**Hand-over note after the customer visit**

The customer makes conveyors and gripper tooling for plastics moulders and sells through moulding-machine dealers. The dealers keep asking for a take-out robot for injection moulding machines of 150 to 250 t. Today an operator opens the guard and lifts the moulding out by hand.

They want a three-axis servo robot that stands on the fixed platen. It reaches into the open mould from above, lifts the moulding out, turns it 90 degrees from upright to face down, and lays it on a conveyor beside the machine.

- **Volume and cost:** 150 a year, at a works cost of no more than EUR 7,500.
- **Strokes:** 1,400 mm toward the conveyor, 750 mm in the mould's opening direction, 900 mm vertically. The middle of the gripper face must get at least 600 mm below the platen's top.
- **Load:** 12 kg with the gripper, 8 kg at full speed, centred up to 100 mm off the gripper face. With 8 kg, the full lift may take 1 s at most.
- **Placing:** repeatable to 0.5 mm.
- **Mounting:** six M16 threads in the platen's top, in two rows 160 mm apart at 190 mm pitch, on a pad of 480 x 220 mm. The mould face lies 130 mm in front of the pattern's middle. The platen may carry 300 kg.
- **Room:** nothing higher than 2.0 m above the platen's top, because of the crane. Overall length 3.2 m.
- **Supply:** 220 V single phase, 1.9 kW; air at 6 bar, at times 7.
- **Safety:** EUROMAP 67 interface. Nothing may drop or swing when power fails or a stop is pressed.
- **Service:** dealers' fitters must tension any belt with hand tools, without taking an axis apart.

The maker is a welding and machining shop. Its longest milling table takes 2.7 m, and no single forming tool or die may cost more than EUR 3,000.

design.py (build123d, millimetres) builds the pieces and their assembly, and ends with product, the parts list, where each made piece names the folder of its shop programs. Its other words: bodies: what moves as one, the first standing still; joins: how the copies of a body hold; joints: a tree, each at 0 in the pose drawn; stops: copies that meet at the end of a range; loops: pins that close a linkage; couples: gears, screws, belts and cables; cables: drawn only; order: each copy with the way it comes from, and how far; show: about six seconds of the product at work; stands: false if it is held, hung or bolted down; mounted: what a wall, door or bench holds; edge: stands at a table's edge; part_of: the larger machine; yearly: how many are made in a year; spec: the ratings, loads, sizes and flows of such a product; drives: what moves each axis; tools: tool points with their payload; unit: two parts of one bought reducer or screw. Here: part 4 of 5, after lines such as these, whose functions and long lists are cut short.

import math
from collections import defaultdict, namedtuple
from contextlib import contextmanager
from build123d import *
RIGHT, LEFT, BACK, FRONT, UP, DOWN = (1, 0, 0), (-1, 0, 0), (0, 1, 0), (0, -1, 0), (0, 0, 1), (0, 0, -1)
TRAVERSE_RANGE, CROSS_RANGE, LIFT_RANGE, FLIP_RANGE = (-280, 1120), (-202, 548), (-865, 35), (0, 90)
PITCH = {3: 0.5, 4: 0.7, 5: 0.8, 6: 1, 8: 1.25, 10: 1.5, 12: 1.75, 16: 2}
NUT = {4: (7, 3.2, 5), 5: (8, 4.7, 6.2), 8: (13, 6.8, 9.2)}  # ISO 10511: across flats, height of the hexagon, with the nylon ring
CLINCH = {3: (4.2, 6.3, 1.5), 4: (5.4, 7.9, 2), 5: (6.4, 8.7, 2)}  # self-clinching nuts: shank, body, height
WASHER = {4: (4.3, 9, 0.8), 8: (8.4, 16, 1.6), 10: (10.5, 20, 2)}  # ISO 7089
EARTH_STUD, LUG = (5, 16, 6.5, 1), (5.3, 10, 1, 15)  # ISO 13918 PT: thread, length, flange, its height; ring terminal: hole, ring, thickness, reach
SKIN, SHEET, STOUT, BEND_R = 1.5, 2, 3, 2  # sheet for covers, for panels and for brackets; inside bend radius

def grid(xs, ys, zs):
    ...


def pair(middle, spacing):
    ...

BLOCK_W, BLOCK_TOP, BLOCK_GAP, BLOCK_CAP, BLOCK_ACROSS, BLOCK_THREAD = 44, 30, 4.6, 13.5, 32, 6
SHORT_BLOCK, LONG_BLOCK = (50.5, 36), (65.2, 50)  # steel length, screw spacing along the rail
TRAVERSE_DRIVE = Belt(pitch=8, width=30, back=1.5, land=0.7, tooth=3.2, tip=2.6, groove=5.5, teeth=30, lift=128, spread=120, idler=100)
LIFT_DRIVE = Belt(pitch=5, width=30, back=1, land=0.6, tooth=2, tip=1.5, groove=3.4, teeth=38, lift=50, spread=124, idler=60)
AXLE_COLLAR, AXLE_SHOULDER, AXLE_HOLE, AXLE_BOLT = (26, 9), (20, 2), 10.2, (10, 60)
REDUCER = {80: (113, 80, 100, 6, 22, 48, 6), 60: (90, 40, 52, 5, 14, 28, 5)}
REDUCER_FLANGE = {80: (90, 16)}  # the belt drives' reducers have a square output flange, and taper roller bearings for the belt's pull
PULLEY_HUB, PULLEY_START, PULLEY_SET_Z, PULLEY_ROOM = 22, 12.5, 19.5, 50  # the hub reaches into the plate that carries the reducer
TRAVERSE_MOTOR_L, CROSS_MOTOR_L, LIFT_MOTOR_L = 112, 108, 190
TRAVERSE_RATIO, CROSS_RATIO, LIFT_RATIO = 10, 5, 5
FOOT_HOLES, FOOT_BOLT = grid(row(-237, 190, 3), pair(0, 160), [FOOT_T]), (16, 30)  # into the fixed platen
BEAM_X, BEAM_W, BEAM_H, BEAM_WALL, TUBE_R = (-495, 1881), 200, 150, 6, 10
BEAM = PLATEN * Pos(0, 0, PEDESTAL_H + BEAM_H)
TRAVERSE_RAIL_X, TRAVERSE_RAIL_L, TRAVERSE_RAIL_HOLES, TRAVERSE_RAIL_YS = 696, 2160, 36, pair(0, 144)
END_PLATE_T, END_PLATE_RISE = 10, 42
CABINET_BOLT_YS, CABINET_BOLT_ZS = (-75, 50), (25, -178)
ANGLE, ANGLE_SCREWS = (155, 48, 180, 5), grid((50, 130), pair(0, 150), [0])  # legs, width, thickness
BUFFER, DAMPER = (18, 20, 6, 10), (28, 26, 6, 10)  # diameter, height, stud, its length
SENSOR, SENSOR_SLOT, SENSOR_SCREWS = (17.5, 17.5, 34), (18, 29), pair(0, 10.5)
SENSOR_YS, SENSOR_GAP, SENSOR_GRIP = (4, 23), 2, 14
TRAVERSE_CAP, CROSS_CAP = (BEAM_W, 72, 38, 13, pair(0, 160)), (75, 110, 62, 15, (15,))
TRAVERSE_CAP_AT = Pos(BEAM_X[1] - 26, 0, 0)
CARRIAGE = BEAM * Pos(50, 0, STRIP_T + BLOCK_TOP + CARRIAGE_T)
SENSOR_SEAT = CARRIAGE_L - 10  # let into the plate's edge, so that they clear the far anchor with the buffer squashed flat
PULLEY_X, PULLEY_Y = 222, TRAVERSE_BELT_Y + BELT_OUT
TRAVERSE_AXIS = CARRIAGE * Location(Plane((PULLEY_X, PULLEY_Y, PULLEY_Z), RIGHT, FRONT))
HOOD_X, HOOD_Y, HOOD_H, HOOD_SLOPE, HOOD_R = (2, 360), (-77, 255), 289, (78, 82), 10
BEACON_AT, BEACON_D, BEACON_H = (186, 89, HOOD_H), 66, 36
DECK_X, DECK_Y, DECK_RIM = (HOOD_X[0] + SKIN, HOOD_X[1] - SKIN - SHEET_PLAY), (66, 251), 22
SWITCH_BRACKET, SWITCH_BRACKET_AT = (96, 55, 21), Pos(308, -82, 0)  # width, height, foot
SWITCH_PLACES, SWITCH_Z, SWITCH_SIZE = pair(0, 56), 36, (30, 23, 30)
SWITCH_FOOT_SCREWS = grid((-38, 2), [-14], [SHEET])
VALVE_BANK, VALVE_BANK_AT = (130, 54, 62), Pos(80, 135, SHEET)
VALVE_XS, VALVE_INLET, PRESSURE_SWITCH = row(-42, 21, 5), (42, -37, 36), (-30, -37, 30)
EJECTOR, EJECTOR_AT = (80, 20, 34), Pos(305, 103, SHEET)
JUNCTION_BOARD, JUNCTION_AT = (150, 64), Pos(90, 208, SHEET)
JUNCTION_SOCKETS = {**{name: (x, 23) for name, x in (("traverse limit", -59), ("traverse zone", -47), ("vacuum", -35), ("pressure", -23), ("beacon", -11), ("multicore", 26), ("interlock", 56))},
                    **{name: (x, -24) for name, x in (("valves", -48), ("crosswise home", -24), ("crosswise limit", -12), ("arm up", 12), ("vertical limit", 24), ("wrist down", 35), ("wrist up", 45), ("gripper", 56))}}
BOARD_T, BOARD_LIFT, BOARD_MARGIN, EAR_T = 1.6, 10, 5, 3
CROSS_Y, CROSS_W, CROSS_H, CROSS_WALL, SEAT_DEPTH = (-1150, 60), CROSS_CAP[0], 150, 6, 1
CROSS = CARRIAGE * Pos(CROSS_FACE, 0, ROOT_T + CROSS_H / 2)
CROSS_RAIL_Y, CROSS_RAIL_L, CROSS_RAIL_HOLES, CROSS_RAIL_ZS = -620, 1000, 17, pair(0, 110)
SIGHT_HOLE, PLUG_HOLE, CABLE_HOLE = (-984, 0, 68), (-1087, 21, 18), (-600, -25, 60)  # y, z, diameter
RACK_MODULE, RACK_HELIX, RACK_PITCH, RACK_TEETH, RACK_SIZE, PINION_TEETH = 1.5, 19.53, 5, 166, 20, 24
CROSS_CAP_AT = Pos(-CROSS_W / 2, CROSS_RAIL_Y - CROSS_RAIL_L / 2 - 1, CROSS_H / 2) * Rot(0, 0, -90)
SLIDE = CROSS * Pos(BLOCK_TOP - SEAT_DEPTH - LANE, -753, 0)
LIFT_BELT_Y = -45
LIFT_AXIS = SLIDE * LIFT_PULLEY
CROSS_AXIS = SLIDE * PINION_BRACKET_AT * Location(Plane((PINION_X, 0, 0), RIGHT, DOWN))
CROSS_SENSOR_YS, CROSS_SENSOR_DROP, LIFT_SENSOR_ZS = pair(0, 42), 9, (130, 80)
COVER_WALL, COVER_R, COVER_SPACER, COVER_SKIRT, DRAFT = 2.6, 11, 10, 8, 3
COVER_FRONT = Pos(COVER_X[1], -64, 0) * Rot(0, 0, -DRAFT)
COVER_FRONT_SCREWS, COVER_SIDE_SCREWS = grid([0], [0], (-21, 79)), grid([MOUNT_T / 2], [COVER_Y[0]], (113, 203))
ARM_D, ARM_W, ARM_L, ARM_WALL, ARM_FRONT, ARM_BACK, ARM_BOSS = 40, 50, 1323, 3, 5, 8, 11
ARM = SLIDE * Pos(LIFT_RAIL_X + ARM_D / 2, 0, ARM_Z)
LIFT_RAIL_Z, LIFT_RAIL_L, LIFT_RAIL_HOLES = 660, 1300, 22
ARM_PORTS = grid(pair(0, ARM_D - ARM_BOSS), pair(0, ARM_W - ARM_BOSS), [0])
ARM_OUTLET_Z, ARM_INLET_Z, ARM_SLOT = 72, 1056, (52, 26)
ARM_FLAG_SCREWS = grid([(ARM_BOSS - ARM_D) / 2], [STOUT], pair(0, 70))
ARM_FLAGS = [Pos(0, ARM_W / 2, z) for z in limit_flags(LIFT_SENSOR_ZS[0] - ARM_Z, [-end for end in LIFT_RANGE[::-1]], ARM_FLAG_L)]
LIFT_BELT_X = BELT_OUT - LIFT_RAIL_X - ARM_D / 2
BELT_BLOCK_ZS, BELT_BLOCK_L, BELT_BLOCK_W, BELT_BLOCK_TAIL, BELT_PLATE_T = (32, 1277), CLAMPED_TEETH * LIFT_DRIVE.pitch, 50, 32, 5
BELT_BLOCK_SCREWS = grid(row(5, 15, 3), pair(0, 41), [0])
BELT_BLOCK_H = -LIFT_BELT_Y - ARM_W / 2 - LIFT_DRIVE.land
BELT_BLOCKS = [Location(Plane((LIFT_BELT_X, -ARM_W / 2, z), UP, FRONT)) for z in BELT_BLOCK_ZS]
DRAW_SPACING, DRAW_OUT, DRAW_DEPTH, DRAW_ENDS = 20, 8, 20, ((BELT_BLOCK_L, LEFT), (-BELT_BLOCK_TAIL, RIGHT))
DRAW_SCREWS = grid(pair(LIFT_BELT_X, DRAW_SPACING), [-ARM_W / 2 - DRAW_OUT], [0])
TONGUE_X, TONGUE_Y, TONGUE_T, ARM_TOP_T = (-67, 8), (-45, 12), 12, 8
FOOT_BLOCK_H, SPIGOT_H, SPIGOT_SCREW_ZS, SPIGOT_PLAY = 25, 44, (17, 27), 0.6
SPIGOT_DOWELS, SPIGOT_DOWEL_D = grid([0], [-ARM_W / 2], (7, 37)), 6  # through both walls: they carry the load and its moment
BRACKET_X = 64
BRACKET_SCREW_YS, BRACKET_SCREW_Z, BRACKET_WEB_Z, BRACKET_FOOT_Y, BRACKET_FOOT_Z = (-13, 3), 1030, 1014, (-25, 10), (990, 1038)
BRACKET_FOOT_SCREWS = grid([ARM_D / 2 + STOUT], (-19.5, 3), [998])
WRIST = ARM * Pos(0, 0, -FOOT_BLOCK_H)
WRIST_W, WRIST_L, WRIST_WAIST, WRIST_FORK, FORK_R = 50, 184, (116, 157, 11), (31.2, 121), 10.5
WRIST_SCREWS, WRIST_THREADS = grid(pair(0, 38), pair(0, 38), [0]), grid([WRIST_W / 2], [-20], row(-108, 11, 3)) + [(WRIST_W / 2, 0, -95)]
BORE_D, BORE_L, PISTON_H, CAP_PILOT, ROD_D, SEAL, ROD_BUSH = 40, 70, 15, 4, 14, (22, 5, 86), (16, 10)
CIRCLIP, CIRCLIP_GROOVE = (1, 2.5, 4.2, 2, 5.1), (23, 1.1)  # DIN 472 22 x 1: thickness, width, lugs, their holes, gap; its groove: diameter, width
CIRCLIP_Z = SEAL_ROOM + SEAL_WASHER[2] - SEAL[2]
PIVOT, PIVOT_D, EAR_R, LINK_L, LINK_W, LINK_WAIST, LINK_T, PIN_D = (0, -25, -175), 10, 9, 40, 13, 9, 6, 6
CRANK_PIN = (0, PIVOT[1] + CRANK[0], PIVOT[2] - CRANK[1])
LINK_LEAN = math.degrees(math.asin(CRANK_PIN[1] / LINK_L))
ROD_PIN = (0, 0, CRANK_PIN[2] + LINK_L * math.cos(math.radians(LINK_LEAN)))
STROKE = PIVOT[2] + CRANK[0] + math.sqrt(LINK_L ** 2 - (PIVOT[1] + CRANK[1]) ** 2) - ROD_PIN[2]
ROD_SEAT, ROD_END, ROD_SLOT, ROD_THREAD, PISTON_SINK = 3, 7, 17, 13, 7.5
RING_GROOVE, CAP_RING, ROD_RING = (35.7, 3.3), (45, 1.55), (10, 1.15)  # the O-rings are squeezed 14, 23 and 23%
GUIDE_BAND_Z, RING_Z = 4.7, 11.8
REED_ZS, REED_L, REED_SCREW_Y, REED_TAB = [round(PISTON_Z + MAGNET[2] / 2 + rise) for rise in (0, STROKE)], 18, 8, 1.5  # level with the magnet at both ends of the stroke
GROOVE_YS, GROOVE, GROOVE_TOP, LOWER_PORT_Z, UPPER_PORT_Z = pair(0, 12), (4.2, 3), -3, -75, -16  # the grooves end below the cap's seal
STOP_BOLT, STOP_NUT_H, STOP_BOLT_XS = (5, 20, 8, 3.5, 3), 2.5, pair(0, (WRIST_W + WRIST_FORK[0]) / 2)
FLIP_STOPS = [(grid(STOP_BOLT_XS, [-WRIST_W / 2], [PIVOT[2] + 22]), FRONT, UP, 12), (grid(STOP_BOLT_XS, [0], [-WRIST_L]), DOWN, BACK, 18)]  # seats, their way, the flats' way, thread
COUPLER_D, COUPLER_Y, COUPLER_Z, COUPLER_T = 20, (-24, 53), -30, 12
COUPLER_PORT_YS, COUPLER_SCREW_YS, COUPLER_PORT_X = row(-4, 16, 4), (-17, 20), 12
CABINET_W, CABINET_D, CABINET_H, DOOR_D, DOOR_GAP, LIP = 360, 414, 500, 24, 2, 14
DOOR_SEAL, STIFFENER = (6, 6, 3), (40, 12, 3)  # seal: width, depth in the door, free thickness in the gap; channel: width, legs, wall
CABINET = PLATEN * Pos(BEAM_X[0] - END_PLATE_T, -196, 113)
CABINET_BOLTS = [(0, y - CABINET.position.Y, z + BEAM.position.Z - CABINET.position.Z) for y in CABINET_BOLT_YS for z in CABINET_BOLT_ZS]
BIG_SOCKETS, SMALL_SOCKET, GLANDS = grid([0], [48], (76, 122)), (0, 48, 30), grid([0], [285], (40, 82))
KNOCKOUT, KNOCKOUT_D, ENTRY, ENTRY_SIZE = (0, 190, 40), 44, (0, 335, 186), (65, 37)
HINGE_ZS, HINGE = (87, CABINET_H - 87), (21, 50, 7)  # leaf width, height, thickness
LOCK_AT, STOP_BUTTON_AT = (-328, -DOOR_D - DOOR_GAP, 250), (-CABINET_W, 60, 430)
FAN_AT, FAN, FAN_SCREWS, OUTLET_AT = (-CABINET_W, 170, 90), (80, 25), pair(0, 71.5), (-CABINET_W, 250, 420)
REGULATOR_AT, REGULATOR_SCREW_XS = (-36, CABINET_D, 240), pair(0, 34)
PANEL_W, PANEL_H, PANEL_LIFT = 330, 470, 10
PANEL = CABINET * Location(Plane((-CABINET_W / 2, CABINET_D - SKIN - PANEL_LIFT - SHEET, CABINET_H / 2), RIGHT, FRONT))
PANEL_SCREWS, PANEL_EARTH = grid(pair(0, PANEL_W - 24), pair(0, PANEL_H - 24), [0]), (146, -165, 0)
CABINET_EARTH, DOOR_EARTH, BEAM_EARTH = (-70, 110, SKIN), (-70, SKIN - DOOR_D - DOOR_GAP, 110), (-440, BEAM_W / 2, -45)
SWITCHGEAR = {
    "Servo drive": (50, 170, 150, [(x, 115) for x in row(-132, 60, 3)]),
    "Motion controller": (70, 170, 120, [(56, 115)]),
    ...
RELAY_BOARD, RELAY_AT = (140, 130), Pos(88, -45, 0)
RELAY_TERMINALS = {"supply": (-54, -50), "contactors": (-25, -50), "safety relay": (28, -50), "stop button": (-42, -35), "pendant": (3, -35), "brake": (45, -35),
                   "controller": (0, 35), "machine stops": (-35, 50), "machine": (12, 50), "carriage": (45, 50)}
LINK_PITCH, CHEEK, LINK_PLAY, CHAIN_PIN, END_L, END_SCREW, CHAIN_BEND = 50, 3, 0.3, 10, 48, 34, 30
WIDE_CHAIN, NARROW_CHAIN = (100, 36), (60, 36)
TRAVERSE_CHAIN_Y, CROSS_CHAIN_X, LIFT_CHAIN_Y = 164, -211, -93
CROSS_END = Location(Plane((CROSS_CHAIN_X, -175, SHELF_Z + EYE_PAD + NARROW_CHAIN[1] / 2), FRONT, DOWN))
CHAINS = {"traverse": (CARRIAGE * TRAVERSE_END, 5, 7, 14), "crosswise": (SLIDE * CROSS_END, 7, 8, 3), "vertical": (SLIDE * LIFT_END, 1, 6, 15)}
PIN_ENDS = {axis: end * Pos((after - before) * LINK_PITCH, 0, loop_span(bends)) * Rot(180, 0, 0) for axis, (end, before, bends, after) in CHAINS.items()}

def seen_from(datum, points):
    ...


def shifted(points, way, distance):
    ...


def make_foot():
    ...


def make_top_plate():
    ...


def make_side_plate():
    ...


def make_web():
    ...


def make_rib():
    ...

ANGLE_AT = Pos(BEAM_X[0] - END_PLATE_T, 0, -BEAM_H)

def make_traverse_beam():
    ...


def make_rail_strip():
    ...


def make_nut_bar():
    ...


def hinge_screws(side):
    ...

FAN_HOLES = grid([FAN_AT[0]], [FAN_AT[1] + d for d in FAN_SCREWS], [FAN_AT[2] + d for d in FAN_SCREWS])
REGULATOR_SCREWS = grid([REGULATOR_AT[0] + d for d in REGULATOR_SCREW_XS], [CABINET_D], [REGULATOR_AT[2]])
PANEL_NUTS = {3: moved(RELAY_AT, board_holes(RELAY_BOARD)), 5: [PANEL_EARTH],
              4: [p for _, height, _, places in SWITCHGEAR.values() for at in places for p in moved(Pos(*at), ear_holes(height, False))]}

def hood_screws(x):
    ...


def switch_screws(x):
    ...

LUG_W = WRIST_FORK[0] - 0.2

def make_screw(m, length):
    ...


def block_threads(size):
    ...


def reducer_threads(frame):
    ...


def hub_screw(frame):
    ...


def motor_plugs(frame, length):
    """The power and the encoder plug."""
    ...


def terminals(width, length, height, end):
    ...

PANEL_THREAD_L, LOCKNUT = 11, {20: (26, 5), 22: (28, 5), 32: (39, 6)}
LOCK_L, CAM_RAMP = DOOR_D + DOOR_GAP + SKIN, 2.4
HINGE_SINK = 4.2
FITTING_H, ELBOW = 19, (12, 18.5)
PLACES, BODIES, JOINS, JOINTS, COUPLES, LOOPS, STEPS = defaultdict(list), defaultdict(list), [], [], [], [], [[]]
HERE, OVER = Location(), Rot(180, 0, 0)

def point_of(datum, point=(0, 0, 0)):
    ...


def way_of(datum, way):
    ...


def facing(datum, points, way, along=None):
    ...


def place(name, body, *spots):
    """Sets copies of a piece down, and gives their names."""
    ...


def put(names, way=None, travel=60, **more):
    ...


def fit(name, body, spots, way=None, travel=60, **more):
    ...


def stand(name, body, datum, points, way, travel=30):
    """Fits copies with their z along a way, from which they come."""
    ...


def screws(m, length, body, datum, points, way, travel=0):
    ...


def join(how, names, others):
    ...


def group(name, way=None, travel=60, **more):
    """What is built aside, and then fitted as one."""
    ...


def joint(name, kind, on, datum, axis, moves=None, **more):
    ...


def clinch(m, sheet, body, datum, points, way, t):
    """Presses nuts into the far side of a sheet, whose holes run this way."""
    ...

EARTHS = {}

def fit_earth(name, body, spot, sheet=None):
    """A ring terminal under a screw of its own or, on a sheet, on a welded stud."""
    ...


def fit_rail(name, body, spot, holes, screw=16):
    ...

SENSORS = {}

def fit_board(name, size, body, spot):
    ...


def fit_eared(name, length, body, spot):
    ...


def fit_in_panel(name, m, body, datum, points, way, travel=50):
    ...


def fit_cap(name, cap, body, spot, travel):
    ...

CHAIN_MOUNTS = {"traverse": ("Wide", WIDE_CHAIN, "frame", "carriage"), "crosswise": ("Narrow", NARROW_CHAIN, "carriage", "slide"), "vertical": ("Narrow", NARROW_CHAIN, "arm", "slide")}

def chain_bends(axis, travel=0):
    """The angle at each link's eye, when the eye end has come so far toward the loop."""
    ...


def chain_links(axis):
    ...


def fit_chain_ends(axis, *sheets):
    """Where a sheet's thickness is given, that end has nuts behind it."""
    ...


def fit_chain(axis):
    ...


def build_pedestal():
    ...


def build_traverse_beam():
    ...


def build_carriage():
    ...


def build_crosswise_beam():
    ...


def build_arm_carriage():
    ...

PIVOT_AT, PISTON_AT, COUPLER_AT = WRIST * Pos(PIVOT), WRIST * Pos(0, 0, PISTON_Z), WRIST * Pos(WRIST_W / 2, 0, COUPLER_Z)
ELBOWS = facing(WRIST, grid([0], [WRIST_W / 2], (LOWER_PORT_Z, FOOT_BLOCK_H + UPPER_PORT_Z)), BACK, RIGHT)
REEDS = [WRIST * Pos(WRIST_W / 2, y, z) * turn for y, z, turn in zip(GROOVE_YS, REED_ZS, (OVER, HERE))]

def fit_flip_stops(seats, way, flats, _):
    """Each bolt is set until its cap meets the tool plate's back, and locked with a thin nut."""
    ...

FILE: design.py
def build_wrist():
    link = WRIST * Pos(CRANK_PIN) * Rot(LINK_LEAN, 0, 0)
    body = fit("Wrist body", "arm", [WRIST])
    join("press", stand("Rod bush", "arm", WRIST, [(0, 0, -SEAL[2] - ROD_BUSH[1])], UP, 110), body)
    join("press", stand("Rod seal", "arm", WRIST, [(0, 0, -SEAL[2])], UP, 90), body)
    stand("Seal washer", "arm", WRIST, [(0, 0, SEAL[1] - SEAL[2])], UP, 90)
    fit("Circlip", "arm", [WRIST * Pos(0, 0, CIRCLIP_Z + (CIRCLIP_GROOVE[1] - CIRCLIP[0]) / 2)], in_place="opened")
    with group("rod and link", DOWN, 160):
        eye = fit("Wrist link", "link", [link])
        join("press", stand("Link bush", "link", link, grid([-LINK_T / 2], [0], (0, LINK_L)), RIGHT, 10), eye)
        rod = fit("Piston rod", "piston", [WRIST * Pos(ROD_PIN)], UP, 30)
        join("press", stand("Dowel 6x12", "piston", WRIST, shifted([ROD_PIN], LEFT, 6), RIGHT, 20), rod)
    with group("piston", UP, 80):
        piston = fit("Piston", "piston", [PISTON_AT])
        fit("Piston seal", "piston", [PISTON_AT * Pos(0, 0, RING_Z)], in_place="opened")
        fit("Guide band", "piston", [PISTON_AT * Pos(0, 0, GUIDE_BAND_Z)], in_place="opened")
        stand("Rod ring", "piston", PISTON_AT, [(0, 0, ROD_SEAT + ROD_RING[1] / 2)], DOWN, 10)
        join("glue", fit("Magnet", "piston", [PISTON_AT], DOWN, 10), piston)
    screws(6, 16, "piston", PISTON_AT, [(0, 0, PISTON_H - PISTON_SINK)], UP)
    fit_flip_stops(*FLIP_STOPS[0])
    with group("tool plate", DOWN, 80):
        plate = fit("Tool plate", "tool", [PIVOT_AT])
        for side in (1, -1):
            join("press", stand("Pivot bush", "tool", PIVOT_AT, [(side * (LUG_W / 2 - 10), 0, 0)], (side, 0, 0), 15), plate)
    stand("Pivot pin", "arm", PIVOT_AT, [(0, 0, 0)], RIGHT, 60)
    fit("Clip", "arm", facing(PIVOT_AT, [(-WRIST_W / 2 - 0.12, 0, 0)], LEFT, UP), in_place="opened")
    join("press", stand("Dowel 6x30", "tool", WRIST, shifted([CRANK_PIN], LEFT, 15), RIGHT, 40), plate)
    fit_flip_stops(*FLIP_STOPS[1])
    fit("Cap seal", "arm", [WRIST * Pos(0, 0, -CAP_RING[1] / 2)], UP, 10)
    fit("Foot block", "arm", [ARM], UP, 20)
    screws(5, 30, "arm", ARM, shifted(WRIST_SCREWS, DOWN, 5.5), UP)
    fit("Elbow", "arm", ELBOWS, BACK, 10)
    for spot in REEDS:
        fit("Reed switch", "arm", [spot], RIGHT, 10)
        screws(3, 6, "arm", spot, [(REED_TAB, REED_SCREW_Y, 0)], RIGHT)
    fit("Coupler block", "arm", [COUPLER_AT], RIGHT)
    screws(4, 25, "arm", COUPLER_AT, grid([COUPLER_D], COUPLER_SCREW_YS, [0]), RIGHT)
    stand("Push-in fitting", "arm", COUPLER_AT, grid([COUPLER_PORT_X], COUPLER_PORT_YS, [COUPLER_T / 2]), UP, 8)
    stand("Coupler", "arm", COUPLER_AT, grid([COUPLER_PORT_X], COUPLER_PORT_YS, [-COUPLER_T / 2]), DOWN, 8)
    joint("flip", "hinge", "arm", PIVOT_AT, RIGHT, "tool", range=list(FLIP_RANGE))
    joint("piston", "slide", "arm", PISTON_AT, UP, range=[0, round(STROKE, 2)])
    joint("link", "hinge", "tool", link, RIGHT)
    LOOPS.append({"between": ["link", "piston"], "at": point_of(WRIST, ROD_PIN), "axis": list(RIGHT)})


def build_arm():
    low, high = [ARM * at for at in BELT_BLOCKS]
    with group("arm", UP, 480):
        fit("Arm", "arm", [ARM])
        fit_rail("Vertical rail", "arm", facing(ARM, [(-ARM_D / 2, 0, LIFT_RAIL_Z)], LEFT, UP)[0], LIFT_RAIL_HOLES)
    with group("wrist", DOWN, 60):
        build_wrist()
    screws(5, 12, "arm", ARM, grid([0], [ARM_W / 2], SPIGOT_SCREW_ZS), BACK)
    join("press", stand("Dowel 6x50", "arm", ARM, SPIGOT_DOWELS, BACK, 55), ["Foot block-1"])
    for at in ARM_FLAGS:
        fit("Arm flag", "arm", [ARM * at], RIGHT, 70)
        screws(4, 8, "arm", ARM * at, ARM_FLAG_SCREWS, BACK)
    fit("Arm top plate", "arm", [ARM * Pos(0, 0, ARM_L)], UP)
    screws(5, 20, "arm", ARM, shifted(ARM_PORTS, UP, ARM_L + ARM_TOP_T), UP)
    fit("Belt block", "arm", [low, high], FRONT)
    screws(5, 25, "arm", ARM, shifted(DRAW_SCREWS, DOWN, TONGUE_T), DOWN)
    stand("Nut M5", "arm", ARM, shifted(DRAW_SCREWS, UP, ARM_L + ARM_TOP_T), UP)
    stand("Draw bolt", "arm", ARM, shifted(DRAW_SCREWS, UP, BELT_BLOCK_ZS[1] + BELT_BLOCK_L + 35), UP, 52)
    run = ARM * Location(Plane((LIFT_BELT_X, LIFT_BELT_Y, BELT_BLOCK_ZS[0]), UP, FRONT))
    put(place("Vertical belt", "arm", run) + place("Vertical belt wrap", "slide", LIFT_AXIS), in_place="threaded")
    for at in (low, high):
        back = BELT_BLOCK_H + LIFT_DRIVE.land + LIFT_DRIVE.back
        fit("Belt plate", "arm", [at * Pos(0, 0, back)], FRONT)
        screws(4, 16, "arm", at, shifted(BELT_BLOCK_SCREWS, UP, back + BELT_PLATE_T), UP)
    fit("Arm grommet", "arm", [ARM * Pos(ARM_D / 2, 0, z) * Rot(90, 0, 0) for z in (ARM_OUTLET_Z, ARM_INLET_Z)], in_place="opened")
    with group("bracket foot", RIGHT):
        clinch(4, fit("Bracket foot", "arm", [ARM]), "arm", ARM, grid([BRACKET_X], BRACKET_SCREW_YS, [BRACKET_SCREW_Z]), LEFT, STOUT)
    screws(4, 8, "arm", ARM, BRACKET_FOOT_SCREWS, RIGHT)
    fit("Chain bracket", "arm", [ARM], RIGHT)
    screws(4, 8, "arm", ARM, grid([BRACKET_X + SHEET], BRACKET_SCREW_YS, [BRACKET_SCREW_Z]), RIGHT)


HINGES = [CABINET * Pos(0, -DOOR_GAP / 2, z) for z in HINGE_ZS]


def build_cabinet():
    lock = facing(CABINET, [LOCK_AT], FRONT, RIGHT)[0]
    fit("Cabinet angle", "frame", [BEAM * ANGLE_AT], DOWN)
    screws(6, 12, "frame", BEAM * ANGLE_AT, shifted(ANGLE_SCREWS, DOWN, ANGLE[3]), DOWN)
    with group("cabinet", LEFT, 100):
        shell = fit("Cabinet body", "frame", [CABINET])
        clinch(4, shell, "frame", CABINET, hinge_screws(1), LEFT, SKIN)
        clinch(5, shell, "frame", CABINET, [CABINET_EARTH], DOWN, SKIN)
        join("weld", fit("Stiffener", "frame", [CABINET * Pos(-SKIN, y, 0) * Rot(0, 0, 90) for _, y, _ in CABINET_BOLTS[::2]], LEFT, 380), shell)
        join("weld", fit("Cabinet back", "frame", [CABINET], LEFT, 380), shell)
        fit("Regulator", "frame", [CABINET * Pos(REGULATOR_AT)], BACK)
        screws(5, 8, "frame", CABINET, shifted(REGULATOR_SCREWS, FRONT, SKIN), FRONT)
        screws(5, 20, "frame", PANEL, shifted(PANEL_SCREWS, DOWN, SHEET + PANEL_LIFT + SKIN), DOWN)
        stand("Spacer", "frame", PANEL, shifted(PANEL_SCREWS, DOWN, SHEET + PANEL_LIFT), UP)
        with group("switchgear", FRONT, 440):
            panel = fit("Mounting panel", "frame", [PANEL])
            for m, points in PANEL_NUTS.items():
                clinch(m, panel, "frame", PANEL, points, DOWN, SHEET)
            fit_earth("panel", "frame", PANEL * Pos(PANEL_EARTH) * Rot(0, 0, 90))
            for name, (_, length, _, places) in SWITCHGEAR.items():
                for at in places:
                    fit_eared(name, length, "frame", PANEL * Pos(*at))
            fit_board("Relay board", RELAY_BOARD, "frame", PANEL * RELAY_AT)
        stand("Nut M5", "frame", PANEL, PANEL_SCREWS, UP, 10)
        fit("Fan", "frame", facing(CABINET, shifted([FAN_AT], RIGHT, SKIN), RIGHT, BACK), RIGHT, 30)
        screws(4, 35, "frame", CABINET, FAN_HOLES, LEFT)
        stand("Nut M4", "frame", CABINET, shifted(FAN_HOLES, RIGHT, SKIN + FAN[1]), RIGHT, 12)
        fit_in_panel("Stop button", 22, "frame", CABINET, [STOP_BUTTON_AT], LEFT)
        for name, at in zip(("Mains inlet", "Machine socket"), BIG_SOCKETS):
            fit_in_panel(name, 32, "frame", CABINET, [at], RIGHT)
        fit_earth("cabinet", "frame", CABINET * Pos(CABINET_EARTH) * Rot(0, 0, 90))
        fit_in_panel("Small socket", 20, "frame", CABINET, [SMALL_SOCKET], RIGHT)
        fit_in_panel("Gland", 20, "frame", CABINET, GLANDS, RIGHT)
        fit("Grommet", "frame", [CABINET * Pos(ENTRY)], in_place="opened")
    for z, t, length in zip(CABINET_BOLT_ZS, (END_PLATE_T, ANGLE[3]), (30, 25)):
        screws(8, length, "frame", BEAM, grid([CABINET.position.X + t], CABINET_BOLT_YS, [z]), RIGHT)
    stand("Washer M8", "frame", CABINET, shifted(CABINET_BOLTS, LEFT, SKIN + STIFFENER[2]), LEFT, 20)
    stand("Nut M8", "frame", CABINET, shifted(CABINET_BOLTS, LEFT, SKIN + STIFFENER[2] + WASHER[8][2]), LEFT, 20)
    with group("door", path=[[12, 0, 0], [0, -100, 0]]):
        door = fit("Door", "door", [CABINET])
        clinch(4, door, "door", CABINET, hinge_screws(-1), LEFT, SKIN)
        fit_earth("door", "door", facing(CABINET, [DOOR_EARTH], BACK, UP)[0], door)
        join("glue", fit("Door seal", "door", [CABINET], BACK, 20), door)
        put(place("Lock", "door", lock) + place("Lock plug", "lock", lock), FRONT, 40)
        stand("Locknut M20", "door", CABINET, shifted([LOCK_AT], BACK, SKIN), BACK, 40)
        fit("Lock cam", "lock", [lock], BACK, 10)
        for at in HINGES:
            put(place("Door leaf", "door", at) + place("Frame leaf", "frame", at), RIGHT, 20)
        screws(4, 8, "door", CABINET, shifted(hinge_screws(-1), RIGHT, HINGE[2] - HINGE_SINK), RIGHT)
    screws(4, 8, "frame", CABINET, shifted(hinge_screws(1), RIGHT, HINGE[2] - HINGE_SINK), RIGHT, 60)
    joint("door", "hinge", "frame", HINGES[0] * Pos(HINGE[2], 0, 0), UP, range=[0, 180], after={"lock": 90}, holds_by="hand")
    joint("lock", "hinge", "door", lock, UP, range=[0, 90], holds_by=["Lock plug-1", "Lock-1"])


def build_covers():
    fit_chain_ends("traverse", SKIN, SHEET)
    fit_chain_ends("crosswise", SHEET, None)
    fit_chain_ends("vertical", SHEET, None)
    stand("Cover spacer", "slide", SLIDE, shifted(COVER_SIDE_SCREWS, BACK, COVER_WALL + COVER_SPACER), FRONT, 20)
    fit("Carriage cover", "slide", [SLIDE], FRONT, 140)
    screws(4, 8, "slide", SLIDE * COVER_FRONT, COVER_FRONT_SCREWS, RIGHT)
    screws(4, 20, "slide", SLIDE, COVER_SIDE_SCREWS, FRONT)
    for axis in CHAINS:
        fit_chain(axis)
    with group("hood", UP, 300):
        hood = fit("Hood", "carriage", [CARRIAGE])
        join("weld", fit("Hood front", "carriage", [CARRIAGE * Pos(0, HOOD_Y[0], 0)], FRONT) + fit("Hood back", "carriage", [CARRIAGE * Pos(0, HOOD_Y[1], 0)], BACK), hood)
        fit_in_panel("Beacon", 20, "carriage", CARRIAGE, [BEACON_AT], UP)
    fit("Washer M4", "carriage", facing(CARRIAGE, hood_screws(DECK_X[1]), RIGHT), DOWN, 18)
    for x, way in zip(HOOD_X, (LEFT, RIGHT)):
        screws(4, 8, "carriage", CARRIAGE, hood_screws(x), way)
    bracket = CARRIAGE * SWITCH_BRACKET_AT
    with group("vacuum switch", FRONT):
        fit("Switch bracket", "carriage", [bracket])
        fit("Vacuum switch", "carriage", [bracket * Pos(SWITCH_PLACES[1], -SHEET, 0)], FRONT)
        screws(3, 6, "carriage", bracket, switch_screws(SWITCH_PLACES[1]), BACK)
    screws(4, 8, "carriage", bracket, SWITCH_FOOT_SCREWS, UP)
    fit_cap("Traverse cap", TRAVERSE_CAP, "frame", BEAM * TRAVERSE_CAP_AT, 40)
    fit_cap("Crosswise cap", CROSS_CAP, "carriage", CROSS * CROSS_CAP_AT, 40)


joint("traverse", "slide", "frame", CARRIAGE, RIGHT, "carriage", range=list(TRAVERSE_RANGE))
joint("crosswise", "slide", "carriage", SLIDE, BACK, "slide", range=list(CROSS_RANGE))
joint("vertical", "slide", "slide", ARM, UP, "arm", range=list(LIFT_RANGE))
for build in (build_pedestal, build_traverse_beam, build_carriage, build_crosswise_beam, build_arm_carriage, build_arm, build_cabinet, build_covers):
    build()


# ---------------------------------------------------------------- cables and tubes

CABLES = []
BLACK, RED, GREY, ORANGE, BLUE, EARTH = "black rubber", "red plastic", "#8c8f91 plastic", "#f26a2c plastic", "#2a62b8 plastic", "#8fb52a plastic"


def gates(body, datum, *stations):
    """Where a bundle passes: a point, its heading, and which way is up."""
    return [(body, datum * Plane(point, heading, up).location) for point, heading, up in stations]


def chain_gates(axis):
    _, _, first, last = CHAIN_MOUNTS[axis]
    links = [(body, spot * Pos(LINK_PITCH / 2, 0, 0)) for body, spot, _ in chain_links(axis)]
    return [(first, PIN_ENDS[axis] * Pos(-22, 0, 0)), *links, (last, CHAINS[axis][0] * Rot(0, 0, 180) * Pos(30, 0, 0))]


def lane(way, y, z):
    return [[body, point_of(spot, (0, y, z)), way_of(spot, RIGHT)] for body, spot in way]


def via(body, datum, *stations):
    return [[body, point_of(datum, point), way_of(datum, Vector(heading).normalized())] for point, heading in stations]


def back_from(points):
    return [[body, point, [-v for v in heading]] for body, point, heading in points[::-1]]


def cable(d, finish, *stretches):
    CABLES.append({"d": d, "finish": finish, "through": [point for stretch in stretches for point in stretch]})


def from_terminal(name, end, pole=1, copy=0, rise=12):
    width, length, height, places = SWITCHGEAR[name]
    x, y, z = terminals(width, length, height - 3, end)[pole]
    return via("frame", PANEL * Pos(*places[copy]), ((x, y, z), UP), ((x, y, z + rise), UP))


def from_board(body, spot, x, y):
    return via(body, spot, ((x, y, BOARD_LIFT + 12), UP), ((x, y, BOARD_LIFT + 30), UP))


def from_motor(body, seat, frame, length, turn, plug):
    x, y, z = motor_plugs(frame, length)[plug]
    return via(body, seat * Pos(0, 0, -REDUCER[frame][0]) * Rot(0, 0, turn), ((x, y, z), BACK), ((x, y + 8, z), BACK))


def from_relays(name):
    return from_board("frame", PANEL * RELAY_AT, *RELAY_TERMINALS[name])


def from_junction(name):
    return from_board("carriage", CARRIAGE * JUNCTION_AT, *JUNCTION_SOCKETS[name])


def from_valve(k, port):
    return via("carriage", CARRIAGE * VALVE_BANK_AT, *[((VALVE_XS[k], -16 * port, VALVE_BANK[2] + rise), UP) for rise in (0, 12)])


def from_earth(name):
    body, spot = EARTHS[name]
    return via(body, spot, ((LUG[3], 0, 3), RIGHT), ((LUG[3] + 14, 0, 8), (2, 0, 1)))


def from_ejector(k):
    return via("carriage", CARRIAGE * EJECTOR_AT, *[((20 * k - 20, 0, EJECTOR[2] + rise), UP) for rise in (0, 12)])


def from_sensor(name):
    return via(*SENSORS[name], *[((SENSOR[0] / 2, 0, SENSOR[2] + rise), UP) for rise in (0, 5)])


def wire(d, finish, start, end):
    """Inside the cabinet, in front of the switchgear."""
    a, b = [Vector(seen_from(PANEL, [points[-1][1]])[0]) for points in (start, end)]
    middle = (a + b) / 2
    cable(d, finish, start, via("frame", PANEL, ((middle.X, middle.Y, max(a.Z, b.Z) + 30), (b.X - a.X, b.Y - a.Y, 0))), back_from(end))


TRAY_LINE = PIN_ENDS["traverse"].position
TRAVERSE_WAY = (gates("frame", CABINET * Pos(ENTRY), ((-25, 0, 0), RIGHT, UP), ((20, 0, 0), RIGHT, UP))
                + gates("frame", HERE, *[((x, TRAY_LINE.Y, TRAY_LINE.Z), RIGHT, UP) for x in (-250, 300, 700)]) + chain_gates("traverse"))
OVER_MOTOR = gates("carriage", CARRIAGE, ((PULLEY_X + 62, TRAVERSE_CHAIN_Y, 100), UP, LEFT), ((PULLEY_X, TRAVERSE_CHAIN_Y, 190), LEFT, DOWN))
CROSS_WAY = (gates("carriage", CROSS, ((-CROSS_W / 2, CROSS_Y[1] + 15, 42), FRONT, UP), ((-CROSS_W / 2, -200, 25), FRONT, UP),
                   ((-CROSS_W / 2, CABLE_HOLE[0] + 55, CABLE_HOLE[1]), FRONT, UP), ((-CROSS_W - 4, *CABLE_HOLE[:2]), LEFT, UP), ((-CROSS_W - 50, CABLE_HOLE[0], CABLE_HOLE[1] - 6), LEFT, UP))
             + chain_gates("crosswise"))
LIFT_WAY = (gates("slide", SLIDE, ((-150, LIFT_CHAIN_Y, CROSS_END.position.Z - 3), RIGHT, DOWN), ((-106, LIFT_CHAIN_Y, CROSS_END.position.Z + 2), (3, 0, 1), (1, 0, -3))) + [(body, spot * Rot(0, 0, 180)) for body, spot in chain_gates("vertical")[-2::-1]]
            + gates("arm", ARM, ((42, -52, ARM_INLET_Z - 6), BACK, LEFT), ((ARM_D / 2 - 1, 0, ARM_INLET_Z), LEFT, FRONT), ((1.5, 0, ARM_INLET_Z - 45), DOWN, FRONT),
                    ((1.5, 0, ARM_L / 2), DOWN, FRONT), ((1.5, 0, ARM_OUTLET_Z + 45), DOWN, FRONT), ((ARM_D / 2 - 1, 0, ARM_OUTLET_Z), (1, 0, -1), FRONT)))


def to_arm(y, z):
    return lane(CROSS_WAY, y + 11, z) + lane(LIFT_WAY, y, z)


def lay_cables():
    mains, interface, pendant = [via("frame", CABINET, *[(shifted([at], LEFT, depth)[0], LEFT) for depth in (20, 35)]) for at in (*BIG_SOCKETS, SMALL_SOCKET)]
    stop_button = via("frame", CABINET, *[(shifted([STOP_BUTTON_AT], RIGHT, depth)[0], RIGHT) for depth in (47, 60)])
    earth = from_terminal("Terminal block", -1, 2)
    wire(8, BLACK, mains, from_terminal("Terminal block", -1))
    wire(4, EARTH, earth, from_earth("panel"))
    cable(4, EARTH, earth, via("frame", CABINET, ((-60, 250, 40), FRONT)), back_from(from_earth("cabinet")))
    cable(4, EARTH, earth, via("frame", CABINET, ((-90, 230, 150), FRONT), ((-40, 40, 230), FRONT)), via("door", CABINET, ((-60, -8, 190), DOWN)), back_from(from_earth("door")))
    wire(7, BLACK, from_terminal("Terminal block", 1), from_terminal("Circuit breaker", -1))
    wire(7, BLACK, from_terminal("Circuit breaker", 1), from_terminal("Mains filter", -1))
    wire(7, BLACK, from_terminal("Mains filter", 1), from_terminal("Contactor", -1))
    wire(7, BLACK, from_terminal("Contactor", 1), from_terminal("Contactor", -1, 1, 1))
    wire(6, BLACK, from_terminal("Mains filter", 1, 0), from_terminal("Power supply", -1))
    for k in range(3):
        wire(6, BLACK, from_terminal("Contactor", 1, k, 1), from_terminal("Servo drive", 1, 0, k))
        wire(4, BLACK, from_terminal("Mains filter", 1, 2), from_terminal("Servo drive", 1, 0, k))
        wire(5, GREY, from_terminal("Motion controller", 1, k), from_terminal("Servo drive", 1, 2, k))
    for k in range(2):
        wire(5, BLACK, from_terminal("Servo drive", 1, 1, 2 * k), from_terminal("Braking resistor", 1, 1, k, 130))
        wire(4, BLUE, from_relays("contactors"), from_terminal("Contactor", -1, 0, k))
    wire(5, BLUE, from_terminal("Power supply", 1, 0), from_terminal("Motion controller", -1, 0))
    wire(5, BLUE, from_terminal("Power supply", 1, 1), from_relays("supply"))
    for y, finish in ((-2, RED), (2, BLACK)):
        wire(2, finish, from_terminal("Power supply", 1, 2), via("frame", CABINET * Pos(FAN_AT), *[((depth, y, 39), RIGHT) for depth in (SKIN + FAN[1], 45)]))
    wire(6, GREY, from_terminal("Motion controller", -1, 1), from_relays("controller"))
    wire(7, BLUE, stop_button, from_relays("stop button"))
    wire(8, BLUE, from_relays("safety relay"), from_terminal("Safety relay", 1))
    wire(4, BLUE, from_relays("brake"), from_terminal("Servo drive", -1, 1, 2))
    wire(6, GREY, interface, from_relays("machine"))
    wire(8, BLUE, interface, from_relays("machine stops"))
    wire(7, GREY, pendant, from_terminal("Motion controller", -1, 0))
    wire(7, BLUE, pendant, from_relays("pendant"))

    # Through the traverse chain
    to_entry = via("frame", PANEL, ((20, -45, 175), (1, -0.5, -0.6)))
    for plug, d in enumerate((8, 6)):
        y = 9 * plug
        cable(d, BLACK, from_terminal("Servo drive", -1, 2 * plug, 0), to_entry, lane(TRAVERSE_WAY + OVER_MOTOR[:1], 7 + y, -4.5),
              back_from(from_motor("carriage", TRAVERSE_AXIS, 80, TRAVERSE_MOTOR_L, 0, plug)))
        for copy, z, motor in ((1, -4.5, (CROSS_AXIS, 60, CROSS_MOTOR_L, 90)), (2, 4.5, (LIFT_AXIS, 80, LIFT_MOTOR_L, 180))):
            cable(d, BLACK, from_terminal("Servo drive", -1, 2 * plug, copy), to_entry, lane(TRAVERSE_WAY + OVER_MOTOR, y - 16, z),
                  lane(CROSS_WAY, y - 16, -z), via("slide", SLIDE, ((y - 225, -40, 208 + z), BACK)), back_from(from_motor("slide", *motor, plug)))
    cable(8, GREY, from_terminal("Motion controller", -1, 2), lane(TRAVERSE_WAY + OVER_MOTOR, 7, 4.5), back_from(from_junction("multicore")))
    cable(5, BLUE, from_relays("carriage"), lane(TRAVERSE_WAY + OVER_MOTOR, -24, 4.5), back_from(from_junction("interlock")))
    bond = from_terminal("Terminal block", 1, 2)
    cable(4, EARTH, bond, lane(TRAVERSE_WAY[:2], 24, 4.5), via("frame", BEAM, ((BEAM_X[0] + 12, BEAM_W / 2 + 30, -85), UP)), back_from(from_earth("beam")))
    cable(4, EARTH, bond, lane(TRAVERSE_WAY, 24, -4.5), via("carriage", CARRIAGE, ((290, 200, 50), (0, 1, 1)), ((335, 238, 40), DOWN)), back_from(from_earth("carriage")))
    inlet = via("carriage", CARRIAGE * VALVE_BANK_AT, (VALVE_INLET, UP), (shifted([VALVE_INLET], UP, 50)[0], UP))
    air = via("frame", CABINET * Pos(REGULATOR_AT), ((24, 22, 0), RIGHT), ((70, 10, -20), (1, -1, -1)))
    cable(8, BLUE, air, lane(TRAVERSE_WAY[2:] + OVER_MOTOR, 16, 4.5), back_from(inlet))

    # Under the hood
    cable(6, BLUE, from_valve(4, 1), via("carriage", CARRIAGE, ((PULLEY_X, 105, 160), RIGHT)), back_from(from_ejector(0)))
    cable(6, GREY, from_junction("valves"), back_from(from_valve(0, -1)))
    cable(4, BLACK, from_junction("pressure"), back_from(via("carriage", CARRIAGE * VALVE_BANK_AT, (PRESSURE_SWITCH, UP), (shifted([PRESSURE_SWITCH], UP, 50)[0], UP))))
    cable(4, BLACK, from_junction("beacon"), back_from(via("carriage", CARRIAGE * Pos(BEACON_AT), ((0, 0, -PANEL_THREAD_L), DOWN), ((0, 0, -40), DOWN))))
    switch = via("carriage", CARRIAGE * SWITCH_BRACKET_AT * Pos(SWITCH_PLACES[1], 0, SWITCH_Z), ((0, 10, 0), BACK), ((0, 40, 0), BACK))
    cable(4, BLUE, switch, via("carriage", CARRIAGE, ((338, 40, 75), BACK)), back_from(from_ejector(2)))
    cable(4, BLACK, switch[:1], via("carriage", CARRIAGE, ((338, -20, 85), (0, 1, 1)), ((290, 50, 165), (-1, 1, 0)), ((170, 150, 175), LEFT)), back_from(from_junction("vacuum")))
    for k, (y, name) in enumerate(zip(SENSOR_YS, ("traverse zone", "traverse limit"))):
        cable(4, BLACK, from_sensor(name), via("carriage", CARRIAGE, ((SENSOR_SEAT + 3, y, 40), UP), ((SENSOR_SEAT - 20, 70, 140), (-1, 1, 1)), ((PULLEY_X, 125, 175 + 5 * k), LEFT)), back_from(from_junction(name)))

    # Through the crosswise chain to the arm carriage's switches
    for k, name in enumerate(("crosswise limit", "crosswise home")):
        cable(4, BLACK, from_junction(name), lane(CROSS_WAY, 4.5 * k - 9, 12), via("slide", SLIDE, ((-205, -60, 193), BACK), ((-150, 42 * k - 10, 170), (1, 0.3, -1))), back_from(from_sensor(name)))
    for k, name in enumerate(("vertical limit", "arm up")):
        cable(4, BLACK, from_junction(name), lane(CROSS_WAY, 4.5 * k - 9, -12), via("slide", SLIDE, ((-205, -20, 222), BACK), ((-110, 75, 190 - 6 * k), RIGHT), ((0, 88, LIFT_SENSOR_ZS[k] + 10), RIGHT)), back_from(from_sensor(name)))

    # Through the vertical chain and the arm to the wrist
    lanes = [(y, z) for z in (7, 0, -7) for y in (-7, 0, 7)]
    vacuum = from_ejector(1) + via("carriage", CARRIAGE, ((PULLEY_X, 92, 168), LEFT))
    for k, (source, finish) in enumerate(((from_valve(1, 1), ORANGE), (vacuum, BLACK), (from_valve(2, 1), BLACK), (from_valve(3, 1), GREY))):
        port = (COUPLER_PORT_X, COUPLER_PORT_YS[k], COUPLER_T / 2 + FITTING_H)
        cable(6, finish, source, to_arm(*lanes[(0, 1, 3, 4)[k]]), via("arm", COUPLER_AT, ((port[0] + 12, port[1] * 0.7, 80), (0, 0.3, -1)), (shifted([port], UP, 10)[0], DOWN), (port, DOWN)))
    for k, elbow in enumerate(ELBOWS):
        cable(4, BLACK, from_valve(0, 1 - k), to_arm(*lanes[6 + k]), via("arm", ARM, ((52, 30 + 6 * k, 25), (0.3, 0.5, -1))),
              via("arm", elbow, ((ELBOW[1] + 34, -18, ELBOW[0] + 2 + 22 * (1 - k)), (0, 1, 0)), ((ELBOW[1], 0, ELBOW[0]), LEFT)))
    for k, (y, z, name) in enumerate(zip(GROOVE_YS, REED_ZS, ("wrist down", "wrist up"))):
        cable(2.5, BLACK, from_junction(name), to_arm(*lanes[2 + 3 * k]), via("arm", ARM, ((40, y, 30), DOWN)),
              via("arm", WRIST, ((WRIST_W / 2 + 2.5, y, -1), (-0.5, 0, -1)), *[((WRIST_W / 2 - 1.5, y, end), DOWN) for end in sorted({REED_ZS[1] + REED_L / 2, z + REED_L / 2}, reverse=True)]))
    tip = via("arm", ARM, ((72, 74, -66), (0.1, 1, -0.5)), ((74, 101, -80), (0.1, 1, -0.5)))
    cable(5, GREY, from_junction("gripper"), to_arm(*lanes[8]), via("arm", ARM, ((56, 26, 30), (0.3, 0.5, -1)), ((56, 36, -18), (0, 0.4, -1))), tip[:1])
    cable(10, BLACK, tip)
    spare = via("arm", ARM, ((56, 48, -92), (0, 0.2, -1)), ((56, 53, -124), (0, 0.2, -1)))
    cable(4, BLACK, via("arm", ARM, ((56, 36, -18), (0, 0.4, -1))), spare[:1])
    cable(9, BLACK, spare)  # a second plug on the same input, for a part-present switch


lay_cables()



def pose(at):
    """The axes at these values, with the links of all three chains."""
    move = dict(at)
    for axis in CHAINS:
        for k, (drawn, bend) in enumerate(zip(chain_bends(axis), chain_bends(axis, at[axis] if axis == "traverse" else -at[axis])), 1):
            move[f"{axis} link {k}"] = bend - drawn
    return move


def run(at, **targets):
    steps = []
    while any(at[axis] != goal for axis, goal in targets.items()):
        for axis, goal in targets.items():
            at[axis] += max(-2 * LINK_PITCH, min(2 * LINK_PITCH, goal - at[axis]))
        steps.append({"move": pose(at), "seconds": 0.1, "steady": True})
    return steps


def flip(at, angle):
    return {"move": pose(at) | {"flip": angle}, "seconds": 0.5}


def take_out_cycle():
    at = {"traverse": 0, "crosswise": 0, "vertical": 0}
    return [*run(at, traverse=-200, crosswise=200), *run(at, vertical=-800), *run(at, crosswise=400), *run(at, crosswise=200), *run(at, vertical=0), *run(at, traverse=1100),
            flip(at, 90), *run(at, vertical=-500), *run(at, vertical=0), flip(at, 0), *run(at, traverse=0, crosswise=0)]


# ---------------------------------------------------------------- parts list

PAINT, CAP_PAINT, BLACKENED, ANODISED, PLASTIC = "#c9ced0 paint", "#f26a2c paint", "blackened steel", "aluminium", "black plastic"
MADE = {
    ("mild steel S235", PAINT): ["Foot", "Top plate", "Side plate", "Web", "Rib", "Traverse beam", "End plate", "Nut bar", "Cabinet angle", "Stiffener", "Crosswise beam", "Beam root"],
    ("mild steel S235", "steel"): ["Rail strip"],
    ("mild steel S235", BLACKENED): ["Traverse stop", "Belt anchor", "Anchor plate", "Tension block", "Flag", "Carriage plate", "Buffer holder", "Striker", "Belt block", "Belt plate"],
    ("structural steel S355", BLACKENED): ["Arm top plate"],
    ("steel DC01", PAINT): ["Traverse tray", "Cabinet body", "Cabinet back", "Door", "Hood", "Hood front", "Hood back", "Crosswise tray", "Chain shelf", "Chain riser", "Cover bracket", "Chain bracket", "Bracket foot"],
    ("steel DC01", CAP_PAINT): ["Traverse cap", "Traverse cap cheek", "Crosswise cap", "Crosswise cap cheek"],
    ("galvanised steel DX51D", "zinc steel"): ["Mounting panel", "Deck", "Switch bracket", "Crosswise flag", "Arm flag"],
    ("alloy steel 42CrMo4", BLACKENED): ["Idler axle"],  # from bar that comes quenched and tempered
    ("steel C45", "chrome"): ["Piston rod"],
    ("steel C45", "nickel"): ["Wrist link", "Pivot pin"],
    ("aluminium 6061-T6", ANODISED): ["Drive mount", "Idler", "Large idler", "Slide plate", "Pinion bracket", "Foot block", "Piston", "Coupler block"],
    ("aluminium 6061-T6", "#46554b paint"): ["Wrist body"],
    ("aluminium 6063-T6", ANODISED): ["Arm"],
    ("aluminium 7075-T6", "nickel"): ["Tool plate"],
    ("ABS", PAINT): ["Carriage cover"],
    ("FR4", "green plastic"): ["Relay board", "Junction board"],
}


def bought(name, material, finish, grams, *threads, **more):
    return {"bought": name, "material": material, "finish": finish, "grams": grams, **({"threads": [t for some in threads for t in some]} if threads else {}), **more}

def thread(points, way, m, length, male=False, pitch=None):
    return [{"male": male, "d": m, "pitch": pitch or PITCH[m], "from": list(p), "to": list(q)} for p, q in zip(points, shifted(points, way, length))]


def stud(m, length, pitch=None):
    return thread([(0, 0, 0)], DOWN, m, length, True, pitch)


def gear_motor(axis, frame, ratio, motor, grams):
    bearings = ", 90 output flange, taper roller bearings for 3200 N radial" if frame in REDUCER_FLANGE else ""
    reducer = f"planetary reducer, {frame} frame, {ratio}:1{bearings}, {axis.lower()} axis"
    housing, shaft, hub = {80: (2000, 750, 330), 60: (680, 280, 160)}[frame]
    return {f"{axis} reducer": bought(reducer, "steel and aluminium", "#9a9da0 paint", housing, *[thread(*t) for t in reducer_threads(frame)]),
            f"{axis} reducer shaft": bought(reducer, "steel", "steel", shaft, thread([(0, 0, REDUCER[frame][5])], DOWN, 5, 12)),
            f"{axis} reducer hub": bought(reducer, "steel", "steel", hub, thread(shifted([hub_screw(frame)], LEFT, 5.25), LEFT, 5, 9)),
            f"{axis} motor": bought(motor, "steel, copper and aluminium", "black paint", grams[0]),
            f"{axis} motor rotor": bought(motor, "steel", "steel", grams[1])}


def ball_blocks(name, size, grams):
    title = f"profile rail ball block 20, {name.split()[0].lower()}"
    return {name: bought(title, "bearing steel", "ground steel", grams, thread(block_threads(size), DOWN, 5, BLOCK_THREAD)), f"{name} caps": bought(title, "POM", "#1f2f78 plastic", 24)}


def belt_drive(axis, drive, grams):
    belt = f"open timing belt HTD {drive.pitch}M, {drive.width} wide, polyurethane with high-flex steel cords"
    pulley = f"timing pulley HTD {drive.pitch}M, {drive.teeth} teeth, {drive.width} mm belt, bore {REDUCER[80][4]} with keyway"
    return {f"{axis} belt": bought(belt, "TPU", "black rubber", grams[0]), f"{axis} belt wrap": bought(belt, "TPU", "black rubber", grams[1]),
            f"{axis} pulley": bought(pulley, "aluminium", ANODISED, grams[2], thread([(PULLEY_HUB, 0, PULLEY_SET_Z)], LEFT, 6, 8))}


def drag_chain(name, size, grams):
    title = f"drag chain {size[0]} x {size[1]}"
    return {f"{name} {part}": bought(f"{title}, {part}", "PA6-GF30", PLASTIC, grams) for part in ("link", "pin end", "eye end")}


def bush(inside, length, grams):
    return bought(f"wrapped composite bush {inside} x {inside + 2} x {length}", "mild steel strip with sintered bronze and PTFE lining", "tin-plated steel", grams)


RACK_SET, LOCK, CABINET_HINGE = f"helical rack and pinion set, module 1.5, 24 teeth, {RACK_TEETH * RACK_PITCH} long", "quarter-turn cabinet lock M20, 28 grip", "cabinet hinge 42 x 50, 180 degrees"
# Screws go in with medium threadlocker. The four through the ABS cover, which it would crack, have a nylon patch instead; the earth screws go in dry, on bare metal.
BOUGHT = {
    **{name: {"bought": f"ISO4762 {name.split()[1]}", "finish": BLACKENED} for name in PLACES if name.startswith("Screw")},
    **{f"Nut M{m}": {"bought": f"ISO10511 M{m}"} for m in NUT},
    **{f"Clinch nut M{m}": {"bought": f"CLINCH M{m}"} for m in CLINCH},
    **{f"Washer M{m}": {"bought": f"ISO7089 M{m}"} for m in WASHER},
    **{f"Dowel {size}": {"bought": f"ISO2338 {size}"} for size in ("6x12", "6x30", "6x50", "8x30")},
    **{f"Locknut M{m}": bought(f"locknut M{m} x 1.5", "PA6", PLASTIC, m / 8, thread([(0, 0, 0)], UP, m, height, pitch=1.5)) for m, (_, height) in LOCKNUT.items()},
    "Lock washer": bought("ribbed lock washer M10, 10.5 x 16 x 1", "steel", BLACKENED, 0.9),
    "Axle bolt": {"bought": "ISO4017 M{}x{}".format(*AXLE_BOLT), "finish": BLACKENED},
    "Foot bolt": {"bought": "ISO4762 M{}x{}".format(*FOOT_BOLT), "finish": BLACKENED, "hosted": True},
    "Draw bolt": {"bought": "ISO4017 M5x50"},
    "Set screw": {"bought": "ISO4026 M6x8"},
    "Earth stud": bought("weld stud M5 x 16, ISO 13918 PT, steel 4.8, copper plated", "mild steel S235", "copper plated steel", 2.1, thread([(0, 0, 2)], UP, 5, 14, True)),
    "Earth lug": bought("crimp ring terminal M5, 2.5 mm2", "copper", "tin-plated steel", 1.5),
    "Clip": {"bought": "DIN6799 8"},
    "Bearing outer ring": {"bought": "BEARING 6002"},
    "Bearing inner ring": {"bought": "BEARING 6002"},
    "Piston seal": {"bought": "ORING 35x2.5"},
    "Rod ring": {"bought": "ORING 7x1.5"},
    "Cap seal": {"bought": "ORING 40x2"},
    "Thin nut": {"bought": f"ISO4035 M{STOP_BOLT[0]}"},
    "Magnet": bought("piston ring magnet 36 x 26 x 3, magnetised along, bonded neodymium", "neodymium", "black plastic", 8.5),
    "Guide band": bought("split piston guide band for a 40 bore, 4 x 1.5", "PTFE", "#6b5a3c plastic", 1.7, flexible=True),
    "Stop bolt": bought("stop bolt M5 x 20 with a urethane cap", "steel and polyurethane", "zinc steel", 4.4, stud(*STOP_BOLT[:2])),
    "Rod seal": bought("rod seal 14 x 22 x 5, NBR u-cup", "rubber NBR", "black rubber", 1.1),
    "Seal washer": bought("shim ring 16 x 22 x 0.5, steel, DIN 988", "steel strip, cold rolled", "steel", 0.7),
    "Circlip": bought("bore circlip DIN 472 22 x 1, groove 23 x 1.1", "spring steel", BLACKENED, 1),
    "Rod bush": bush(ROD_D, ROD_BUSH[1], 3.5),
    "Pivot bush": bush(PIVOT_D, 10, 2.6),
    "Link bush": bush(PIN_D, LINK_T, 1),
    "Key 6": bought("shaft key 6 x 6 x 28, round ends", "steel C45", "bright steel", 7.5),
    "Key 5": bought("shaft key 5 x 5 x 16, round ends", "steel C45", "bright steel", 2.9),
    "Stand-off": bought("brass board pillar M3 x 10 with a 6 mm stud", "brass", "brass", 2.2, stud(3, 6), thread([(0, 0, BOARD_LIFT)], DOWN, 3, 6)),
    "Spacer": bought("aluminium round spacer M5 x 10, plain, outside 10", "aluminium", ANODISED, 1.5),
    "Cover spacer": bought("aluminium round spacer M4 x 10, plain, outside 10", "aluminium", ANODISED, 1.7),
    "Buffer": bought("rubber bump stop 18 x 20, M6 stud", "rubber", "black rubber", 9, stud(*BUFFER[2:])),
    "Damper": bought("profile damper 28 x 26, M6, 12 stroke, 45 J in an emergency", "TPE", "black rubber", 14, stud(*DAMPER[2:])),
    "Hole plug": bought("push-in hole plug 18", "rubber", "black rubber", 1.6),
    **{f"{axis} rail": bought(f"profile rail 20, {length} long", "bearing steel", "ground steel", round(2.21 * length))
       for axis, length in (("Traverse", TRAVERSE_RAIL_L), ("Crosswise", CROSS_RAIL_L), ("Vertical", LIFT_RAIL_L))},
    **ball_blocks("Long block", LONG_BLOCK, 370),
    **ball_blocks("Short block", SHORT_BLOCK, 280),
    **gear_motor("Traverse", 80, TRAVERSE_RATIO, "AC servo motor 220 V 750 W, 2.39 N m, 3000 rpm, 17-bit encoder", (1900, 600)),
    **gear_motor("Crosswise", 60, CROSS_RATIO, "AC servo motor 220 V 400 W, 1.27 N m, 3000 rpm, 17-bit encoder", (1050, 350)),
    **gear_motor("Vertical", 80, LIFT_RATIO, "AC servo motor 220 V 750 W, 2.39 N m, 3000 rpm, 17-bit encoder, 24 V brake 4 N m", (2600, 900)),
    **belt_drive("Traverse", TRAVERSE_DRIVE, (440, 45, 410)),
    **belt_drive("Vertical", LIFT_DRIVE, (185, 20, 270)),
    "Rack": bought(RACK_SET, "steel C45", BLACKENED, 2300),
    "Pinion": bought(RACK_SET, "steel 16MnCr5", "steel", 170),
    **drag_chain("Wide", WIDE_CHAIN, 55),
    **drag_chain("Narrow", NARROW_CHAIN, 36),
    "Proximity switch": bought("inductive proximity switch 18 x 18, 24 V NPN, 5 mm", "PBT", "#e8873a plastic", 25),
    "Limit switch": bought("inductive proximity switch 18 x 18, 24 V NPN, normally closed, 5 mm, offset frequency for mounting side by side", "PBT", "#e8873a plastic", 25),
    "Reed switch": bought("cylinder reed switch 24 V", "PBT", PLASTIC, 1),
    "Vacuum switch": bought("digital vacuum switch 24 V, -100 kPa", "PBT", "#e6e2d6 plastic", 35, thread(switch_screws(0), FRONT, 3, 6)),
    "Beacon": bought("LED beacon with buzzer 24 V 2 W", "PC", "#c4161c plastic", 70, stud(20, PANEL_THREAD_L, 1.5)),
    "Valve bank": bought("manifold with one 5/3 closed-centre and four 5/2 double-solenoid valves 24 V 2.5 W, 8 mm supply elbow with non-return valve, pressure switch, silencers, four work ports plugged", "aluminium", ANODISED, 950),
    "Ejector": bought("vacuum ejector with filter and silencer, 6 mm ports", "PBT", "grey plastic", 55),
    "Regulator": bought("air filter-regulator G1/4 with gauge and lockable shut-off and dump valve, 10 bar", "aluminium", "#9a9da0 paint", 400, thread(grid(REGULATOR_SCREW_XS, [0], [0]), BACK, 5, 9)),
    "Elbow": bought("push-in throttle elbow M5, 4 mm tube, 10 bar", "brass and PBT", PLASTIC, 7, stud(5, 4)),
    "Push-in fitting": bought("push-in pneumatic fitting M5, 6 mm tube, straight, 10 bar", "brass", "#e6e2d6 plastic", 11, stud(5, 4)),
    "Coupler": bought("miniature quick coupler M5, 10 bar", "brass", "nickel", 18, stud(5, 4)),
    "Servo drive": bought("servo drive 220 V 750 W, 5 A, 15 A peak, with dynamic brake, brake output and separate control supply", "aluminium and PC", "dark grey plastic", 1100),
    "Motion controller": bought("three-axis motion controller 24 V 10 W, 48 inputs and outputs", "steel", "#9a9da0 paint", 900),
    "Braking resistor": bought("braking resistor 50 ohm 200 W", "aluminium", ANODISED, 180),
    "Power supply": bought("enclosed power supply 220 V to 24 V 6.5 A", "aluminium", ANODISED, 480),
    "Mains filter": bought("mains filter 250 V 16 A", "steel", "nickel", 260),
    "Contactor": bought("contactor 18 A with mirror contact, coil 24 V 2.4 W", "PA6", "dark grey plastic", 380),
    "Safety relay": bought("two-channel safety relay 24 V 2.5 W, monitored reset, feedback loop, 3 NO and 1 NC, 6 A", "PC", "yellow plastic", 270),
    "Circuit breaker": bought("circuit breaker 2-pole C16", "PA6", "white plastic", 220),
    "Terminal block": bought("terminal block 12-way, 25 A", "PA6", "grey plastic", 110),
    "Fan": bought("axial fan 80 x 80 x 25, 24 V 2 W, 64 m3/h", "PBT", PLASTIC, 74),
    "Stop button": bought("emergency stop button 22 mm, 40 mm head, twist release, 4 NC", "PA6", "red plastic", 56, stud(22, PANEL_THREAD_L, 1.5)),
    "Mains inlet": bought("panel plug M32 with screw cap, 2 poles and earth, 250 V 16 A", "PA6", PLASTIC, 45, stud(32, PANEL_THREAD_L, 1.5)),
    "Machine socket": bought("panel socket M32 with screw cap, 24 pins, 24 V", "PA6", PLASTIC, 45, stud(32, PANEL_THREAD_L, 1.5)),
    "Small socket": bought("panel socket M20 with screw cap, 19 pins, 24 V", "PA6", PLASTIC, 22, stud(20, PANEL_THREAD_L, 1.5)),
    "Gland": bought("cable gland M20 x 1.5 with blanking plug, nylon", "PA6", PLASTIC, 14, stud(20, PANEL_THREAD_L, 1.5)),
    "Grommet": bought("oval cable grommet 62 x 34", "rubber", "black rubber", 3),
    "Arm grommet": bought("oval cable grommet 49 x 23 for a 5 wall", "rubber", "black rubber", 2.5),
    "Beam grommet": bought("open cable grommet for a 60 hole in a 6 wall", "rubber", "black rubber", 7),
    "Lock": bought(LOCK, "zinc", "chrome", 40, stud(20, LOCK_L, 1.5)),
    "Lock plug": bought(LOCK, "zinc", "chrome", 30),
    "Lock cam": bought(LOCK, "steel", "zinc steel", 13),
    "Door seal": bought("self-adhesive door seal, EPDM foam, 6 x 9, 1.7 m", "foam", "black rubber", 22),
    "Frame leaf": bought(CABINET_HINGE, "zinc", "black paint", 48),
    "Door leaf": bought(CABINET_HINGE, "zinc", "black paint", 42),
}
PIECES = {name: {"folder": name.lower().replace(" ", "_"), "material": material, "finish": finish} for (material, finish), names in MADE.items() for name in names} | BOUGHT
PIECES["Belt block"]["threads"] = [t for x, way in DRAW_ENDS for t in thread(grid([x], pair(0, DRAW_SPACING), [DRAW_OUT]), way, 5, DRAW_DEPTH)]


def copies(name, piece):
    return [spot * piece for spot in PLACES[name]]


if __name__ == "__main__":
    assembly = Compound(children=[
        *copies("Foot", make_foot()),  # Foot
        *copies("Web", make_web()),  # Web
        *copies("Side plate", make_side_plate()),  # Side plate
        *copies("Rib", make_rib()),  # Rib
        *copies("Top plate", make_top_plate()),  # Top plate
        *copies("Foot bolt", make_screw(*FOOT_BOLT)),  # Foot bolt
        *copies("Traverse beam", make_traverse_beam()),  # Traverse beam
        *copies("Nut bar", make_nut_bar()),  # Nut bar
        *copies("Rail strip", make_rail_strip()),  # Rail strip
